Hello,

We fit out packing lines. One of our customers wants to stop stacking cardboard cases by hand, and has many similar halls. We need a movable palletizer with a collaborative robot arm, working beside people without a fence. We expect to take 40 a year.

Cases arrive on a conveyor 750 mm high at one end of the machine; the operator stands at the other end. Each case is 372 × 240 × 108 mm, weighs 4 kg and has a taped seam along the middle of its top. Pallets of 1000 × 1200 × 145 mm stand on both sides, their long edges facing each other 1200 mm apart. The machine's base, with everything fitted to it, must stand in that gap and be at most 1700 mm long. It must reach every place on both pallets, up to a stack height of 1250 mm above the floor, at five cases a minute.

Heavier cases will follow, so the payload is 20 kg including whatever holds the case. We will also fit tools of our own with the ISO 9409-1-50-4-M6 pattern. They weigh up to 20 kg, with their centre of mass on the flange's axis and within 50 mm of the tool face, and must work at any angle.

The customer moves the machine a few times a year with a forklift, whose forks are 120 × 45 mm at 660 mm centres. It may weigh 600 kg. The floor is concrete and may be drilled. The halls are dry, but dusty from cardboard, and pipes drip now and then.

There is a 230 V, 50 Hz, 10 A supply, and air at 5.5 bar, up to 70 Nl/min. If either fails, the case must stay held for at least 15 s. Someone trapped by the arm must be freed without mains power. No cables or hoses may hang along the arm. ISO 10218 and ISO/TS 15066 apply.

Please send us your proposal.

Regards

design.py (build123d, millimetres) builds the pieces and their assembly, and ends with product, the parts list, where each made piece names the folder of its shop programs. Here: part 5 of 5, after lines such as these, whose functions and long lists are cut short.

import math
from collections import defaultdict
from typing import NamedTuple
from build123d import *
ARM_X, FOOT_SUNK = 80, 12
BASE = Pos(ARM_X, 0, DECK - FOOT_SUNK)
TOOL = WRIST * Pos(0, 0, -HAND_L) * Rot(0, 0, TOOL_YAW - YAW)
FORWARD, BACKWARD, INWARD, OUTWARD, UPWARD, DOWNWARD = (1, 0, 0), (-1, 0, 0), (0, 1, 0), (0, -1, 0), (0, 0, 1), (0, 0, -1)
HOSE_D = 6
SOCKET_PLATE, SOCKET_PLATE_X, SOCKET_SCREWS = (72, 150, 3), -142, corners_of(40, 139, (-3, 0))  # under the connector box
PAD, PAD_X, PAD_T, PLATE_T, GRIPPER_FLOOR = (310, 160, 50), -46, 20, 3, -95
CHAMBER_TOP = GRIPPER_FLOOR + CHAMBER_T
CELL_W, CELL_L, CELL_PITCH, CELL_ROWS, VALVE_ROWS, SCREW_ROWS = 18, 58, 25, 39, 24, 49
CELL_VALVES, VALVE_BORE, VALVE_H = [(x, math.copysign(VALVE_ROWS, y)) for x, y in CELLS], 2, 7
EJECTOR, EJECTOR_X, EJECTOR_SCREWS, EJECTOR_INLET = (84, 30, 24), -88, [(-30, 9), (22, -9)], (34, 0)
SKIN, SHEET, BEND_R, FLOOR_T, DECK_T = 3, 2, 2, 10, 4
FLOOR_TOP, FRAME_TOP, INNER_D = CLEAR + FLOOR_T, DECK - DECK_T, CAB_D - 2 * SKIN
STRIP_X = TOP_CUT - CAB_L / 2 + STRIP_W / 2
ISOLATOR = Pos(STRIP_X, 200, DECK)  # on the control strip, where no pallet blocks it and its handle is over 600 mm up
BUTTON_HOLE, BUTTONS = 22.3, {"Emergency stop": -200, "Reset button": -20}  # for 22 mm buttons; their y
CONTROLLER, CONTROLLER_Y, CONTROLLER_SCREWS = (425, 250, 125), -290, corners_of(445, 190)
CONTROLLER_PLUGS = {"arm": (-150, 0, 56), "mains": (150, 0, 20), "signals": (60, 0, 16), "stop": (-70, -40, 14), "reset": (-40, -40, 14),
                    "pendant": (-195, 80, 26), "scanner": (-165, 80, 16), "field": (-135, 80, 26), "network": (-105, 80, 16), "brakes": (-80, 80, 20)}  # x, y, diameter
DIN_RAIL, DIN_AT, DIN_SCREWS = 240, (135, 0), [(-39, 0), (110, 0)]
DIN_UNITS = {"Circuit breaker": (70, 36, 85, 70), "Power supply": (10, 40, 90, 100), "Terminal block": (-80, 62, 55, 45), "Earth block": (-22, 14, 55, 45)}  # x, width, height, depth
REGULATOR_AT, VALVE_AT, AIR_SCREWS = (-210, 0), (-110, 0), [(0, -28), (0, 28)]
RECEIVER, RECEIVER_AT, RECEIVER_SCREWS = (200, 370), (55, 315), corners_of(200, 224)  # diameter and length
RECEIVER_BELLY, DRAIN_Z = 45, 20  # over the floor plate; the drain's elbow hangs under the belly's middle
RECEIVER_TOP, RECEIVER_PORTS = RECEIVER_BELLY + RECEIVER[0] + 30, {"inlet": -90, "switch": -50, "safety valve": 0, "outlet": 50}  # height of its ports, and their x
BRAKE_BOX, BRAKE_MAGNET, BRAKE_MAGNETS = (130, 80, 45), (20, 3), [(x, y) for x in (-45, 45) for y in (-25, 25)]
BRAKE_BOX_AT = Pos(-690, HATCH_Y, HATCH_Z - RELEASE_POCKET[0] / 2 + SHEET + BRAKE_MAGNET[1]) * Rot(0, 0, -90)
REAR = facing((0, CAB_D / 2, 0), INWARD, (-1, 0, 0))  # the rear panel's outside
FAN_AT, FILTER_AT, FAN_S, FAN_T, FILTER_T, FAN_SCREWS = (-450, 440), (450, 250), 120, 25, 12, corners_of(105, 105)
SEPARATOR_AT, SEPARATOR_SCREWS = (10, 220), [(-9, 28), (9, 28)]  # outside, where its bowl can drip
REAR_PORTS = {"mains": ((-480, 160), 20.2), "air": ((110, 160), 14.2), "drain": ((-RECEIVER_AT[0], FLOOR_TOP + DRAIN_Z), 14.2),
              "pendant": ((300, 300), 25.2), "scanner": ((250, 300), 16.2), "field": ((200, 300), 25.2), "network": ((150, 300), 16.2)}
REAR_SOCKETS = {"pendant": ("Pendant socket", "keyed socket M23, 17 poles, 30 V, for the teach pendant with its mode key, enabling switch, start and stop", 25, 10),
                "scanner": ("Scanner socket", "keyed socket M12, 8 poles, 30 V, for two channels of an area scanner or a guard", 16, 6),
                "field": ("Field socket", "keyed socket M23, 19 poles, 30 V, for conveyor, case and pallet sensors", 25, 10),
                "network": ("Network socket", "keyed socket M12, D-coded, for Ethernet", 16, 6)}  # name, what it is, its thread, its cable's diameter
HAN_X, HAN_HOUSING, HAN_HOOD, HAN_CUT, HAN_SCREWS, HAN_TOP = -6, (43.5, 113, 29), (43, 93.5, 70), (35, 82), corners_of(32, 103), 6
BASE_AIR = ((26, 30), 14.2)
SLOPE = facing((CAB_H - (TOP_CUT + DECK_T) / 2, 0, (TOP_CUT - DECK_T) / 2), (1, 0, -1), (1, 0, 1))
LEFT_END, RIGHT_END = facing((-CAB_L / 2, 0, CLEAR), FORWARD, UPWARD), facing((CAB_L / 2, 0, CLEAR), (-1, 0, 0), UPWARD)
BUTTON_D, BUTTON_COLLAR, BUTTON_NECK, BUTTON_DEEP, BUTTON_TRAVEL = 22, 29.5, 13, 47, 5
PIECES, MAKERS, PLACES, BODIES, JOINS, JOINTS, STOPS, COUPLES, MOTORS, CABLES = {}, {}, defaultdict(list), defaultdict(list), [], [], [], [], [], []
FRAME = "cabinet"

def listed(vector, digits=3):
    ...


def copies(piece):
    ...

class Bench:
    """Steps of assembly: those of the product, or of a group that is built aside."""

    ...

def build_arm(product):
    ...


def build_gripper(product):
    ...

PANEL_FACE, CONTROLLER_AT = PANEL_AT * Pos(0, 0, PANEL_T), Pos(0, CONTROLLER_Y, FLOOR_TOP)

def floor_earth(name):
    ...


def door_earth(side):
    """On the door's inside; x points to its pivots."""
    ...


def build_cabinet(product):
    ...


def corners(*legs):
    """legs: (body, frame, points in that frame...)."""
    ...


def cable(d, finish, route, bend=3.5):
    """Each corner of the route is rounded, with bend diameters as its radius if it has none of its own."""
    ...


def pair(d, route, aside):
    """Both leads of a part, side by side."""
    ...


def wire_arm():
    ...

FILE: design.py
def wire_cabinet():
    route = lambda *legs: corners(*[(FRAME, *leg) for leg in legs])
    run = lambda d, finish, *legs: cable(d, finish, route(*legs))
    free = lambda *points: (Location(), *points)
    rear = lambda name, x, *depths: (REAR * Pos(*REAR_PORTS[name][0]), *[(x, 0, -z) for z in depths])
    controller = lambda name, rise: (CONTROLLER_AT, *[(*CONTROLLER_PLUGS[name][:2], CONTROLLER[2] + 25 + z) for z in (rise, 0)])
    back = lambda leg: (leg[0], *leg[:0:-1])

    def terminal(name, x, up, reach):
        middle, _, height, _ = DIN_UNITS[name]
        return PANEL_FACE * Pos(*DIN_AT), (middle + x, up * height / 2, 25), (middle + x, up * (height / 2 + reach), 25)

    grey, base = "grey rubber", BASE * Pos(SOCKET_PLATE_X, 0, 0)
    run(8, grey, rear("mains", 0, 15, 100), free((480, 400, 530), (STRIP_X + 11, 400, 530)), (ISOLATOR, (11, 0, -100), (11, 0, -BUTTON_DEEP)))
    run(8, grey, (ISOLATOR, (-11, 0, -BUTTON_DEEP), (-11, 0, -130)), free((-260, -240, 520), (285, -240, 520)), back(terminal("Circuit breaker", 0, 1, 77)))
    run(8, grey, terminal("Circuit breaker", 8, -1, 67), controller("mains", 100))
    run(5, grey, terminal("Circuit breaker", -8, -1, 37), back(terminal("Power supply", 8, -1, 35)))
    green, lug = "green rubber", lambda frame, *more: (frame, *more, (85, 0, 4), (19, 0, 4))
    run(3.5, green, rear("mains", -7, 15, 45), free((520, 400, 200), (520, -150, 555)), back(terminal("Earth block", 0, 1, 127)))
    run(3.5, green, terminal("Earth block", 0, -1, 150), lug(floor_earth("frame"), (85, 0, 180)))
    for side, door in ((1, "right door"), (-1, "left door")):
        cable(3.5, green, corners((door, door_earth(side), (19, 0, 4), (45, 0, 4), (45, 0, 60))) + route(lug(floor_earth(door), (85, 0, 50))))
    run(4, grey, terminal("Power supply", -8, 1, 30), free((180, -150, 475)), back(terminal("Terminal block", 20, 1, 47)))
    pair(2, route(terminal("Power supply", 8, 1, 92), free((450, -128, 537), (450, 380, 537)), (REAR * Pos(*FAN_AT), (0, 0, -120), (0, 0, 1 - SKIN - FAN_T))), FORWARD)
    pair(2, route(terminal("Terminal block", -20, 1, 45), (PANEL_FACE * Pos(*VALVE_AT), (0, 72, 70), (0, 14, 70))), FORWARD)
    run(7, grey, terminal("Terminal block", 0, -1, 92), controller("signals", 90))
    for name, plug in zip(BUTTONS, ("stop", "reset")):
        run(5, grey, (LEFT_END * SLOPE * Pos(0, BUTTONS[name]), (0, 0, -BUTTON_DEEP), (0, 0, -150)), controller(plug, 150))
    for name, (*_, d) in REAR_SOCKETS.items():
        run(d, grey, rear(name, 0, 15, 100), free((-REAR_PORTS[name][0][0], 170, 228), (CONTROLLER_PLUGS[name][0], -60, 228)), controller(name, 38))
    run(7, grey, (BRAKE_BOX_AT, *[(0, BRAKE_BOX[1] / 2 + y, BRAKE_BOX[2] / 2) for y in (20, 150)]), free((-330, -230, 380)), controller("brakes", 70))
    hood = -SOCKET_PLATE[2] - HAN_HOUSING[2] - HAN_HOOD[2] - 25
    cable(24, "orange rubber", route((base, (HAN_X, 0, hood), (HAN_X, 0, hood - 160)), free((-300, -20, 330), (-300, CONTROLLER_Y, 330)), controller("arm", 140)), 3)
    air = lambda where, *xs: (PANEL_FACE * Pos(*where), *[(x, 0, 30) for x in xs])
    receiver = lambda name, rise: (Pos(*RECEIVER_AT, FLOOR_TOP + RECEIVER_TOP), *[(RECEIVER_PORTS[name], 0, z) for z in (rise, 0)])
    run(4, grey, back(receiver("switch", 225)), free((230, 150, 540), (230, -130, 570)), back(terminal("Terminal block", 0, 1, 142)))
    run(HOSE_D, "blue plastic", (REAR * Pos(*SEPARATOR_AT), (30, 0, 30), (60, 0, 30), (80, -15, 65)), rear("air", 0, -65, -16))
    run(HOSE_D, "blue plastic", rear("air", 0, 15, 55), free((-70, 440, 360)), receiver("inlet", 45))
    run(HOSE_D, "blue plastic", (Pos(*RECEIVER_AT, FLOOR_TOP + DRAIN_Z), (0, 22, 0)), rear("drain", 0, 15))
    run(HOSE_D, "blue plastic", back(receiver("outlet", 85)), free((100, 170, 400), (-240, 110, 400)), air(REGULATOR_AT, -110, -30))
    run(HOSE_D, "blue plastic", air(REGULATOR_AT, 30), air(VALVE_AT, -30))
    union = ARM_X + SOCKET_PLATE_X + BASE_AIR[0][0]
    run(HOSE_D, "blue plastic", air(VALVE_AT, 30, 70), free((40, -133, 215), (union, -133, 215)), (base * Pos(*BASE_AIR[0]), (0, 0, -403), (0, 0, -15)))


def level(j1, j2, j3, j6, j4=0, tip=0):
    return {"J1": j1, "J2": j2, "J3": j3, "J4": j4, "J5": j3 - j2 + tip, "J6": j6}


if __name__ == "__main__":
    line = Bench()
    build_cabinet(line)
    build_arm(line)
    build_gripper(line)
    wire_arm()
    wire_cabinet()
    assembly = Compound(children=[
        *copies("Floor plate"),  # Floor plate
        *copies("Earth stud"),  # Earth stud
        *copies("Pedestal"),  # Pedestal
        *copies("Floor beam"),  # Floor beam
        *copies("Fork channel"),  # Fork channel
        *copies("Fork cap"),  # Fork cap
        *copies("Arm plate"),  # Arm plate
        *copies("Corner post"),  # Corner post
        *copies("Long rail"),  # Long rail
        *copies("Seam bar"),  # Seam bar
        *copies("Cross rail"),  # Cross rail
        *copies("Front panel"),  # Front panel
        *copies("Door bar"),  # Door bar
        *copies("Door rail"),  # Door rail
        *copies("Door stop"),  # Door stop
        *copies("Door jamb"),  # Door jamb
        *copies("Rear panel"),  # Rear panel
        *copies("Left end panel"),  # Left end panel
        *copies("Right end panel"),  # Right end panel
        *copies("Release pocket"),  # Release pocket
        *copies("Levelling foot"),  # Levelling foot
        *copies("Lock nut M20"),  # Lock nut M20
        *copies("Water separator"),  # Water separator
        *copies("Screw M4x12"),  # Screw M4x12
        *copies("Nylon-insert nut M4"),  # Nylon-insert nut M4
        *copies("Drain cock"),  # Drain cock
        *copies("Drain cock nut"),  # Drain cock nut
        *copies("Air receiver"),  # Air receiver
        *copies("Screw M6x12"),  # Screw M6x12
        *copies("Controller"),  # Controller
        *copies("Mounting plate"),  # Mounting plate
        *copies("DIN rail"),  # DIN rail
        *copies("Screw M4x6"),  # Screw M4x6
        *copies("Circuit breaker"),  # Circuit breaker
        *copies("Power supply"),  # Power supply
        *copies("Terminal block"),  # Terminal block
        *copies("Earth block"),  # Earth block
        *copies("Filter regulator"),  # Filter regulator
        *copies("Screw M4x8"),  # Screw M4x8
        *copies("Vacuum valve"),  # Vacuum valve
        *copies("Earth terminal"),  # Earth terminal
        *copies("Spring washer M6"),  # Spring washer M6
        *copies("Nylon-insert nut M6"),  # Nylon-insert nut M6
        *copies("Brake release"),  # Brake release
        *copies("Brake release magnet"),  # Brake release magnet
        *copies("Release gland"),  # Release gland
        *copies("Release gland nut"),  # Release gland nut
        *copies("Hatch lid"),  # Hatch lid
        *copies("Hatch gasket"),  # Hatch gasket
        *copies("Air filter"),  # Air filter
        *copies("Fan"),  # Fan
        *copies("Screw M4x50"),  # Screw M4x50
        *copies("Screw M4x25"),  # Screw M4x25
        *copies("Mains inlet"),  # Mains inlet
        *copies("Mains inlet nut"),  # Mains inlet nut
        *copies("Air union"),  # Air union
        *copies("Air union nut"),  # Air union nut
        *copies("Pendant socket"),  # Pendant socket
        *copies("Pendant socket nut"),  # Pendant socket nut
        *copies("Scanner socket"),  # Scanner socket
        *copies("Scanner socket nut"),  # Scanner socket nut
        *copies("Field socket"),  # Field socket
        *copies("Field socket nut"),  # Field socket nut
        *copies("Network socket"),  # Network socket
        *copies("Network socket nut"),  # Network socket nut
        *copies("Isolator front"),  # Isolator front
        *copies("Isolator knob"),  # Isolator knob
        *copies("Isolator nut"),  # Isolator nut
        *copies("Isolator contacts"),  # Isolator contacts
        *copies("Emergency stop body"),  # Emergency stop body
        *copies("Emergency stop head"),  # Emergency stop head
        *copies("Emergency stop nut"),  # Emergency stop nut
        *copies("Emergency stop contacts"),  # Emergency stop contacts
        *copies("Reset button body"),  # Reset button body
        *copies("Reset button head"),  # Reset button head
        *copies("Reset button nut"),  # Reset button nut
        *copies("Reset button contacts"),  # Reset button contacts
        *copies("Door buffer"),  # Door buffer
        *copies("Door rail seal"),  # Door rail seal
        *copies("Door jamb seal"),  # Door jamb seal
        *copies("Right door"),  # Right door
        *copies("Door grip"),  # Door grip
        *copies("Pivot bush"),  # Pivot bush
        *copies("Lock barrel"),  # Lock barrel
        *copies("Lock nut"),  # Lock nut
        *copies("Pivot screw"),  # Pivot screw
        *copies("Lock plug"),  # Lock plug
        *copies("Left door"),  # Left door
        *copies("Dowel 10x24"),  # Dowel 10x24
        *copies("Diamond pin 10x24"),  # Diamond pin 10x24
        *copies("Datum block"),  # Datum block
        *copies("Screw M6x25"),  # Screw M6x25
        *copies("Foot seal"),  # Foot seal
        *copies("Control strip"),  # Control strip
        *copies("Countersunk screw M4x8"),  # Countersunk screw M4x8
        *copies("Seam tape 992"),  # Seam tape 992
        *copies("Left deck"),  # Left deck
        *copies("Seam tape 344"),  # Seam tape 344
        *copies("Right deck"),  # Right deck
        *copies("Blanking plug 35"),  # Blanking plug 35
        *copies("Blanking plug 43"),  # Blanking plug 43
        *copies("Foot"),  # Foot
        *copies("Socket plate"),  # Socket plate
        *copies("Base connector"),  # Base connector
        *copies("Screw M4x16"),  # Screw M4x16
        *copies("Screw M4x10"),  # Screw M4x10
        *copies("Reducer 50 housing"),  # Reducer 50 housing
        *copies("Reducer 50 output"),  # Reducer 50 output
        *copies("Reducer 50 wave generator"),  # Reducer 50 wave generator
        *copies("Rotor shaft 50"),  # Rotor shaft 50
        *copies("Motor 130 rotor"),  # Motor 130 rotor
        *copies("Screw M4x35"),  # Screw M4x35
        *copies("Bearing 50 outer ring"),  # Bearing 50 outer ring
        *copies("Bearing 50 inner ring"),  # Bearing 50 inner ring
        *copies("Motor housing 50"),  # Motor housing 50
        *copies("Motor 130 stator"),  # Motor 130 stator
        *copies("Motor 130 windings"),  # Motor 130 windings
        *copies("Cable sleeve 7x10"),  # Cable sleeve 7x10
        *copies("Dowel 6x12"),  # Dowel 6x12
        *copies("Screw M8x25"),  # Screw M8x25
        *copies("Wave washer 65"),  # Wave washer 65
        *copies("Brake 96 body 4.5 N m"),  # Brake 96 body 4.5 N m
        *copies("Brake 96 disc 4.5 N m"),  # Brake 96 disc 4.5 N m
        *copies("Screw M4x20"),  # Screw M4x20
        *copies("Tube flange 50"),  # Tube flange 50
        *copies("Cable tube 50"),  # Cable tube 50
        *copies("Encoder large motor ring"),  # Encoder large motor ring
        *copies("Set screw M3x4"),  # Set screw M3x4
        *copies("Encoder large reader"),  # Encoder large reader
        *copies("Encoder large output ring"),  # Encoder large output ring
        *copies("Carrier large"),  # Carrier large
        *copies("Tube bearing 40 outer ring"),  # Tube bearing 40 outer ring
        *copies("Tube bearing 40 inner ring"),  # Tube bearing 40 inner ring
        *copies("Guide bush large"),  # Guide bush large
        *copies("Power plug"),  # Power plug
        *copies("Encoder plug"),  # Encoder plug
        *copies("Standoff M5x20"),  # Standoff M5x20
        *copies("P-clip 22 band"),  # P-clip 22 band
        *copies("P-clip 22 liner"),  # P-clip 22 liner
        *copies("Screw M5x10"),  # Screw M5x10
        *copies("Screw M8x40"),  # Screw M8x40
        *copies("Joint ring J1"),  # Joint ring J1
        *copies("Foot cover"),  # Foot cover
        *copies("Encoder battery"),  # Encoder battery
        *copies("Tapping screw 2.9x9.5"),  # Tapping screw 2.9x9.5
        *copies("Foot gasket"),  # Foot gasket
        *copies("Washer M16"),  # Washer M16
        *copies("Screw M16x55"),  # Screw M16x55
        *copies("Shoulder"),  # Shoulder
        *copies("Torque sensor 50"),  # Torque sensor 50
        *copies("Cable bush large"),  # Cable bush large
        *copies("Gauge bridge"),  # Gauge bridge
        *copies("Dowel 6x18"),  # Dowel 6x18
        *copies("Sensor board large"),  # Sensor board large
        *copies("Board spacer"),  # Board spacer
        *copies("Screw M3x8"),  # Screw M3x8
        *copies("Screw M8x30"),  # Screw M8x30
        *copies("Lip seal 222"),  # Lip seal 222
        *copies("Access plug 14"),  # Access plug 14
        *copies("Reducer 58 housing"),  # Reducer 58 housing
        *copies("Reducer 58 output"),  # Reducer 58 output
        *copies("Reducer 58 wave generator"),  # Reducer 58 wave generator
        *copies("Rotor shaft 58"),  # Rotor shaft 58
        *copies("Motor 150 rotor"),  # Motor 150 rotor
        *copies("Screw M5x40"),  # Screw M5x40
        *copies("Motor housing 58"),  # Motor housing 58
        *copies("Motor 150 stator"),  # Motor 150 stator
        *copies("Motor 150 windings"),  # Motor 150 windings
        *copies("Dowel 8x16"),  # Dowel 8x16
        *copies("Brake 96 body 12 N m"),  # Brake 96 body 12 N m
        *copies("Brake 96 disc 12 N m"),  # Brake 96 disc 12 N m
        *copies("Tube flange 58"),  # Tube flange 58
        *copies("Cable tube 58"),  # Cable tube 58
        *copies("Standoff M5x25"),  # Standoff M5x25
        *copies("Standoff M5x30"),  # Standoff M5x30
        *copies("Screw M8x45"),  # Screw M8x45
        *copies("Joint ring J2"),  # Joint ring J2
        *copies("Upper arm"),  # Upper arm
        *copies("Torque sensor 58"),  # Torque sensor 58
        *copies("Dowel 8x24"),  # Dowel 8x24
        *copies("Screw M10x35"),  # Screw M10x35
        *copies("Lip seal 248"),  # Lip seal 248
        *copies("Reducer 45 housing"),  # Reducer 45 housing
        *copies("Reducer 45 output"),  # Reducer 45 output
        *copies("Reducer 45 wave generator"),  # Reducer 45 wave generator
        *copies("Rotor shaft 45"),  # Rotor shaft 45
        *copies("Motor 115 rotor"),  # Motor 115 rotor
        *copies("Screw M4x40"),  # Screw M4x40
        *copies("Motor housing 45"),  # Motor housing 45
        *copies("Motor 115 stator"),  # Motor 115 stator
        *copies("Motor 115 windings"),  # Motor 115 windings
        *copies("Screw M6x30"),  # Screw M6x30
        *copies("Tube flange 45"),  # Tube flange 45
        *copies("Cable tube 45"),  # Cable tube 45
        *copies("Screw M6x40"),  # Screw M6x40
        *copies("Joint ring J3"),  # Joint ring J3
        *copies("P-clip 18 band"),  # P-clip 18 band
        *copies("P-clip 18 liner"),  # P-clip 18 liner
        *copies("Elbow"),  # Elbow
        *copies("Torque sensor 45"),  # Torque sensor 45
        *copies("Lip seal 204"),  # Lip seal 204
        *copies("Torque sensor 32"),  # Torque sensor 32
        *copies("Cable bush medium"),  # Cable bush medium
        *copies("Dowel 5x16"),  # Dowel 5x16
        *copies("Sensor board small"),  # Sensor board small
        *copies("Screw M6x20"),  # Screw M6x20
        *copies("Lip seal 160"),  # Lip seal 160
        *copies("Forearm"),  # Forearm
        *copies("Reducer 32 housing"),  # Reducer 32 housing
        *copies("Reducer 32 output"),  # Reducer 32 output
        *copies("Reducer 32 wave generator"),  # Reducer 32 wave generator
        *copies("Rotor shaft 32"),  # Rotor shaft 32
        *copies("Motor 85 rotor"),  # Motor 85 rotor
        *copies("Screw M4x30"),  # Screw M4x30
        *copies("Bearing 35 outer ring"),  # Bearing 35 outer ring
        *copies("Bearing 35 inner ring"),  # Bearing 35 inner ring
        *copies("Motor housing 32"),  # Motor housing 32
        *copies("Motor 85 stator"),  # Motor 85 stator
        *copies("Motor 85 windings"),  # Motor 85 windings
        *copies("Cable sleeve 5x10"),  # Cable sleeve 5x10
        *copies("Dowel 5x10"),  # Dowel 5x10
        *copies("Diamond pin 5x10"),  # Diamond pin 5x10
        *copies("Screw M5x16"),  # Screw M5x16
        *copies("Wave washer 47"),  # Wave washer 47
        *copies("Brake 70 body 1.3 N m"),  # Brake 70 body 1.3 N m
        *copies("Brake 70 disc 1.3 N m"),  # Brake 70 disc 1.3 N m
        *copies("Screw M3x16"),  # Screw M3x16
        *copies("Tube flange 32"),  # Tube flange 32
        *copies("Cable tube 32"),  # Cable tube 32
        *copies("Encoder medium motor ring"),  # Encoder medium motor ring
        *copies("Encoder medium reader"),  # Encoder medium reader
        *copies("Encoder medium output ring"),  # Encoder medium output ring
        *copies("Carrier medium"),  # Carrier medium
        *copies("Tube bearing 25 outer ring"),  # Tube bearing 25 outer ring
        *copies("Tube bearing 25 inner ring"),  # Tube bearing 25 inner ring
        *copies("Guide bush medium"),  # Guide bush medium
        *copies("Wrist motor plug"),  # Wrist motor plug
        *copies("Screw M3x30"),  # Screw M3x30
        *copies("P-clip 15 band"),  # P-clip 15 band
        *copies("P-clip 15 liner"),  # P-clip 15 liner
        *copies("Screw M5x25"),  # Screw M5x25
        *copies("Joint ring J4"),  # Joint ring J4
        *copies("Torque sensor 25"),  # Torque sensor 25
        *copies("Cable bush small"),  # Cable bush small
        *copies("Dowel 4x12"),  # Dowel 4x12
        *copies("Lip seal 122"),  # Lip seal 122
        *copies("Screw M5x20"),  # Screw M5x20
        *copies("Access plug 9.5"),  # Access plug 9.5
        *copies("Wrist"),  # Wrist
        *copies("Reducer 25 housing"),  # Reducer 25 housing
        *copies("Reducer 25 output"),  # Reducer 25 output
        *copies("Reducer 25 wave generator"),  # Reducer 25 wave generator
        *copies("Rotor shaft 25"),  # Rotor shaft 25
        *copies("Motor 70 rotor"),  # Motor 70 rotor
        *copies("Bearing 25 outer ring"),  # Bearing 25 outer ring
        *copies("Bearing 25 inner ring"),  # Bearing 25 inner ring
        *copies("Motor housing 25"),  # Motor housing 25
        *copies("Motor 70 stator"),  # Motor 70 stator
        *copies("Motor 70 windings"),  # Motor 70 windings
        *copies("Dowel 4x8"),  # Dowel 4x8
        *copies("Wave washer 37"),  # Wave washer 37
        *copies("Brake 56 body 1.2 N m"),  # Brake 56 body 1.2 N m
        *copies("Brake 56 disc 1.2 N m"),  # Brake 56 disc 1.2 N m
        *copies("Tube flange 25"),  # Tube flange 25
        *copies("Cable tube 25"),  # Cable tube 25
        *copies("Encoder small motor ring"),  # Encoder small motor ring
        *copies("Encoder small reader"),  # Encoder small reader
        *copies("Encoder small output ring"),  # Encoder small output ring
        *copies("Carrier small"),  # Carrier small
        *copies("Tube bearing 20 outer ring"),  # Tube bearing 20 outer ring
        *copies("Tube bearing 20 inner ring"),  # Tube bearing 20 inner ring
        *copies("Guide bush small"),  # Guide bush small
        *copies("P-clip 13 band"),  # P-clip 13 band
        *copies("P-clip 13 liner"),  # P-clip 13 liner
        *copies("Joint ring J5"),  # Joint ring J5
        *copies("Reducer 20 housing"),  # Reducer 20 housing
        *copies("Reducer 20 output"),  # Reducer 20 output
        *copies("Reducer 20 wave generator"),  # Reducer 20 wave generator
        *copies("Rotor shaft 20"),  # Rotor shaft 20
        *copies("Motor 60 rotor"),  # Motor 60 rotor
        *copies("Screw M3x25"),  # Screw M3x25
        *copies("Bearing 20 outer ring"),  # Bearing 20 outer ring
        *copies("Bearing 20 inner ring"),  # Bearing 20 inner ring
        *copies("Motor housing 20"),  # Motor housing 20
        *copies("Motor 60 stator"),  # Motor 60 stator
        *copies("Motor 60 windings"),  # Motor 60 windings
        *copies("Cable sleeve 4.2x10"),  # Cable sleeve 4.2x10
        *copies("Cable sleeve 9x22"),  # Cable sleeve 9x22
        *copies("Cable sleeve 9x16"),  # Cable sleeve 9x16
        *copies("Dowel 3x8"),  # Dowel 3x8
        *copies("Wave washer 32"),  # Wave washer 32
        *copies("Brake 47 body 0.6 N m"),  # Brake 47 body 0.6 N m
        *copies("Brake 47 disc 0.6 N m"),  # Brake 47 disc 0.6 N m
        *copies("Screw M3x20"),  # Screw M3x20
        *copies("Tube flange 20"),  # Tube flange 20
        *copies("Cable tube 20"),  # Cable tube 20
        *copies("Encoder mini motor ring"),  # Encoder mini motor ring
        *copies("Encoder mini reader"),  # Encoder mini reader
        *copies("Encoder mini output ring"),  # Encoder mini output ring
        *copies("Carrier mini"),  # Carrier mini
        *copies("Tube bearing 15 outer ring"),  # Tube bearing 15 outer ring
        *copies("Tube bearing 15 inner ring"),  # Tube bearing 15 inner ring
        *copies("Hand plugs"),  # Hand plugs
        *copies("Slip ring stator"),  # Slip ring stator
        *copies("Slip ring rotor"),  # Slip ring rotor
        *copies("Slip ring sleeve"),  # Slip ring sleeve
        *copies("Joint ring J6"),  # Joint ring J6
        *copies("Standoff M3x15"),  # Standoff M3x15
        *copies("Lead clip"),  # Lead clip
        *copies("Rear cap"),  # Rear cap
        *copies("O-ring 109x3"),  # O-ring 109x3
        *copies("Hub cap"),  # Hub cap
        *copies("O-ring 179x3"),  # O-ring 179x3
        *copies("Head cap"),  # Head cap
        *copies("O-ring 129x3"),  # O-ring 129x3
        *copies("Wrist cap"),  # Wrist cap
        *copies("O-ring 83x3"),  # O-ring 83x3
        *copies("Oval cover"),  # Oval cover
        *copies("Oval gasket"),  # Oval gasket
        *copies("Wrist cover"),  # Wrist cover
        *copies("Status lamp"),  # Status lamp
        *copies("Wrist gasket"),  # Wrist gasket
        *copies("Torque sensor 20"),  # Torque sensor 20
        *copies("Cable bush mini"),  # Cable bush mini
        *copies("Dowel 3x10"),  # Dowel 3x10
        *copies("Tool flange"),  # Tool flange
        *copies("Tool socket"),  # Tool socket
        *copies("Collar"),  # Collar
        *copies("Lip seal 138"),  # Lip seal 138
        *copies("Teaching key"),  # Teaching key
        *copies("Key plug"),  # Key plug
        *copies("Screw M3x10"),  # Screw M3x10
        *copies("Gripper post"),  # Gripper post
        *copies("Dowel 6x14"),  # Dowel 6x14
        *copies("Tool plug"),  # Tool plug
        *copies("Cable sleeve 8x8"),  # Cable sleeve 8x8
        *copies("Screw M6x16"),  # Screw M6x16
        *copies("Vacuum chamber"),  # Vacuum chamber
        *copies("Chamber gasket"),  # Chamber gasket
        *copies("O-ring 10x2"),  # O-ring 10x2
        *copies("Ejector"),  # Ejector
        *copies("Bonded seal M4"),  # Bonded seal M4
        *copies("Vacuum switch"),  # Vacuum switch
        *copies("Test plug"),  # Test plug
        *copies("Gripper plug"),  # Gripper plug
        *copies("Vacuum filter"),  # Vacuum filter
        *copies("Bonded seal M5"),  # Bonded seal M5
        *copies("Gripper hood front"),  # Gripper hood front
        *copies("Gripper hood rear"),  # Gripper hood rear
        *copies("Tapping screw 2.9x13"),  # Tapping screw 2.9x13
        *copies("Suction plate"),  # Suction plate
        *copies("Cell valve"),  # Cell valve
        *copies("Foam pad"),  # Foam pad
        *copies("Case"),  # Case
    ])
    product = {
        "name": "Collaborative case palletizer",
        "yearly": 40,
        "pieces": PIECES,
        "bodies": dict(BODIES),
        "joins": JOINS,
        "joints": JOINTS,
        "stops": STOPS,
        # As a door swings, its corner beside the pivots wipes over the jamb's foam
        "bends": [["Door jamb seal-1", "Right door-1"], ["Door jamb seal-2", "Left door-1"]],
        "couples": COUPLES,
        "drives": MOTORS,
        "tools": [{"on": "Tool flange-1", "at": listed(TOOL.position), "payload_kg": 20}],

        # Mains, 230 V 7 A: inlet, isolator, 10 A breaker, then the controller and the 24 V supply.
        # Earth: from the inlet straight to the earth block, and from there by cores in their cables to supply and controller, and on to the arm. The frame and each door
        # have a wire to a welded stud of their own, with a spring washer and a lock nut; the decks are earthed by their countersunk screws.
        # Motors, 200 V, up to 25 A peak, and brakes, 24 V 3 A in all: from the controller, through the base connector and that joint's motor cable to its plug.
        #   In the connector J2 has the 40 A module, J1 and J3 with two brake poles the 16 A one, and J4 to J6 the 10 A one; the other brakes share the signals' module.
        # All low-voltage signals run apart from these, in one screened trunk that forks at each link's clamp:
        # - Encoders: 5 V 1.2 A, a safety bus on RS-485, and 3.6 V for their turn counters from the battery in the foot, whose pair joins the trunk's at the base connector.
        #   Each encoder has all six cores at its own plug.
        # - Sensor boards: 5 V 0.4 A, and two RS-485 lines. On each board two channels, each with its own bridge on two opposite spokes, 3.3 V regulator, converter,
        #   processor and line; the safety unit compares them. A board's lead forks in the link that the board turns with, and ends in a latching plug.
        # - Hand, 24 V 0.5 A, to inputs and outputs of the controller: a plug each for the lamp, the keys, and the slip ring in J6.
        #   Six of its circuits go to that joint's sensor board, and eight through the tool connector to the plugs of vacuum switch and ejector valves.
        # Cabinet, 24 V 2.5 A from the supply: the fan, and through the terminal block the air valve and the receiver's pressure switch.
        # Rear sockets, each with its cable to the controller: teach pendant, area scanner (two channels), field I/O and network.
        # The emergency stop has two channels to the safety unit. It stops the axes on a ramp, then cuts the amplifiers and drops the brakes; the reset button restarts them.
        # When there is no power, the brake release is taken out of its hatch in the left end and carried clear of the arm on its 5 m lead. With its key turned it frees one axis
        # at a time from its own battery, while two keys are held; the controller then shorts that motor's windings, so that the axis sinks at a few degrees a second.
        # Air, 5.5 bar: water separator, rear union, check valve, receiver with its drain cock, filter-regulator at 3.5 bar, latching valve, base union, hollow joints J1 to J5,
        # the coil round J6, ejector. The ejector draws without current, so a stop drops no case. If the shop's air fails, the pressure switch tells the controller,
        # and the receiver's 19 Nl between 5.5 and 3.6 bar run the ejector for 21 s, in which the case is set down. If the hose tears, the non-return valve and the cells' valves
        # shut the chamber, but porous cardboard lets go within seconds: no case is carried over a place where people stand.
        # The harness has one clamp in each link. Its shortest cable between two of them is 820 mm long at J1, 650 at J2, 1225 at J3, 710 at J4 and 975 at J5,
        # and twists by 255, 275, 130, 295 and 185 degrees a metre at the ends of their ranges.
        "cables": CABLES,
        "order": line.steps,
        "show": [{"move": level(0, -5, 15, 0), "seconds": 0.6},
                 {"move": level(-138, 30, 50, 51), "seconds": 1.9},
                 {"move": level(-138, 52, 44, 81), "seconds": 0.9},
                 {"move": level(-138, 25, 50, 40, -15, 10), "seconds": 0.9},
                 {"move": level(80, 20, 25, -89), "seconds": 2.8},
                 {"move": level(0, 0, 0, 0), "seconds": 1.2}],
        "spec": {"grams": 140000 + 2500 + 4000 + 350000, "volts": 230, "watts": 1500, "mates": [["Tool flange-1", "PCD 50"]],
                 "flows": [{"of": "air", "bar": 0.6, "bore": VALVE_BORE, "in": listed((TOOL * Pos(PAD_X + CELL_PITCH / 2, VALVE_ROWS, GRIPPER_FLOOR - PLATE_T - VALVE_H - 2)).position),
                            "out": listed((TOOL * Pos(EJECTOR_X - EJECTOR[0] / 2 - 20, 0, CHAMBER_TOP + EJECTOR[2] / 2)).position)}]},
    }
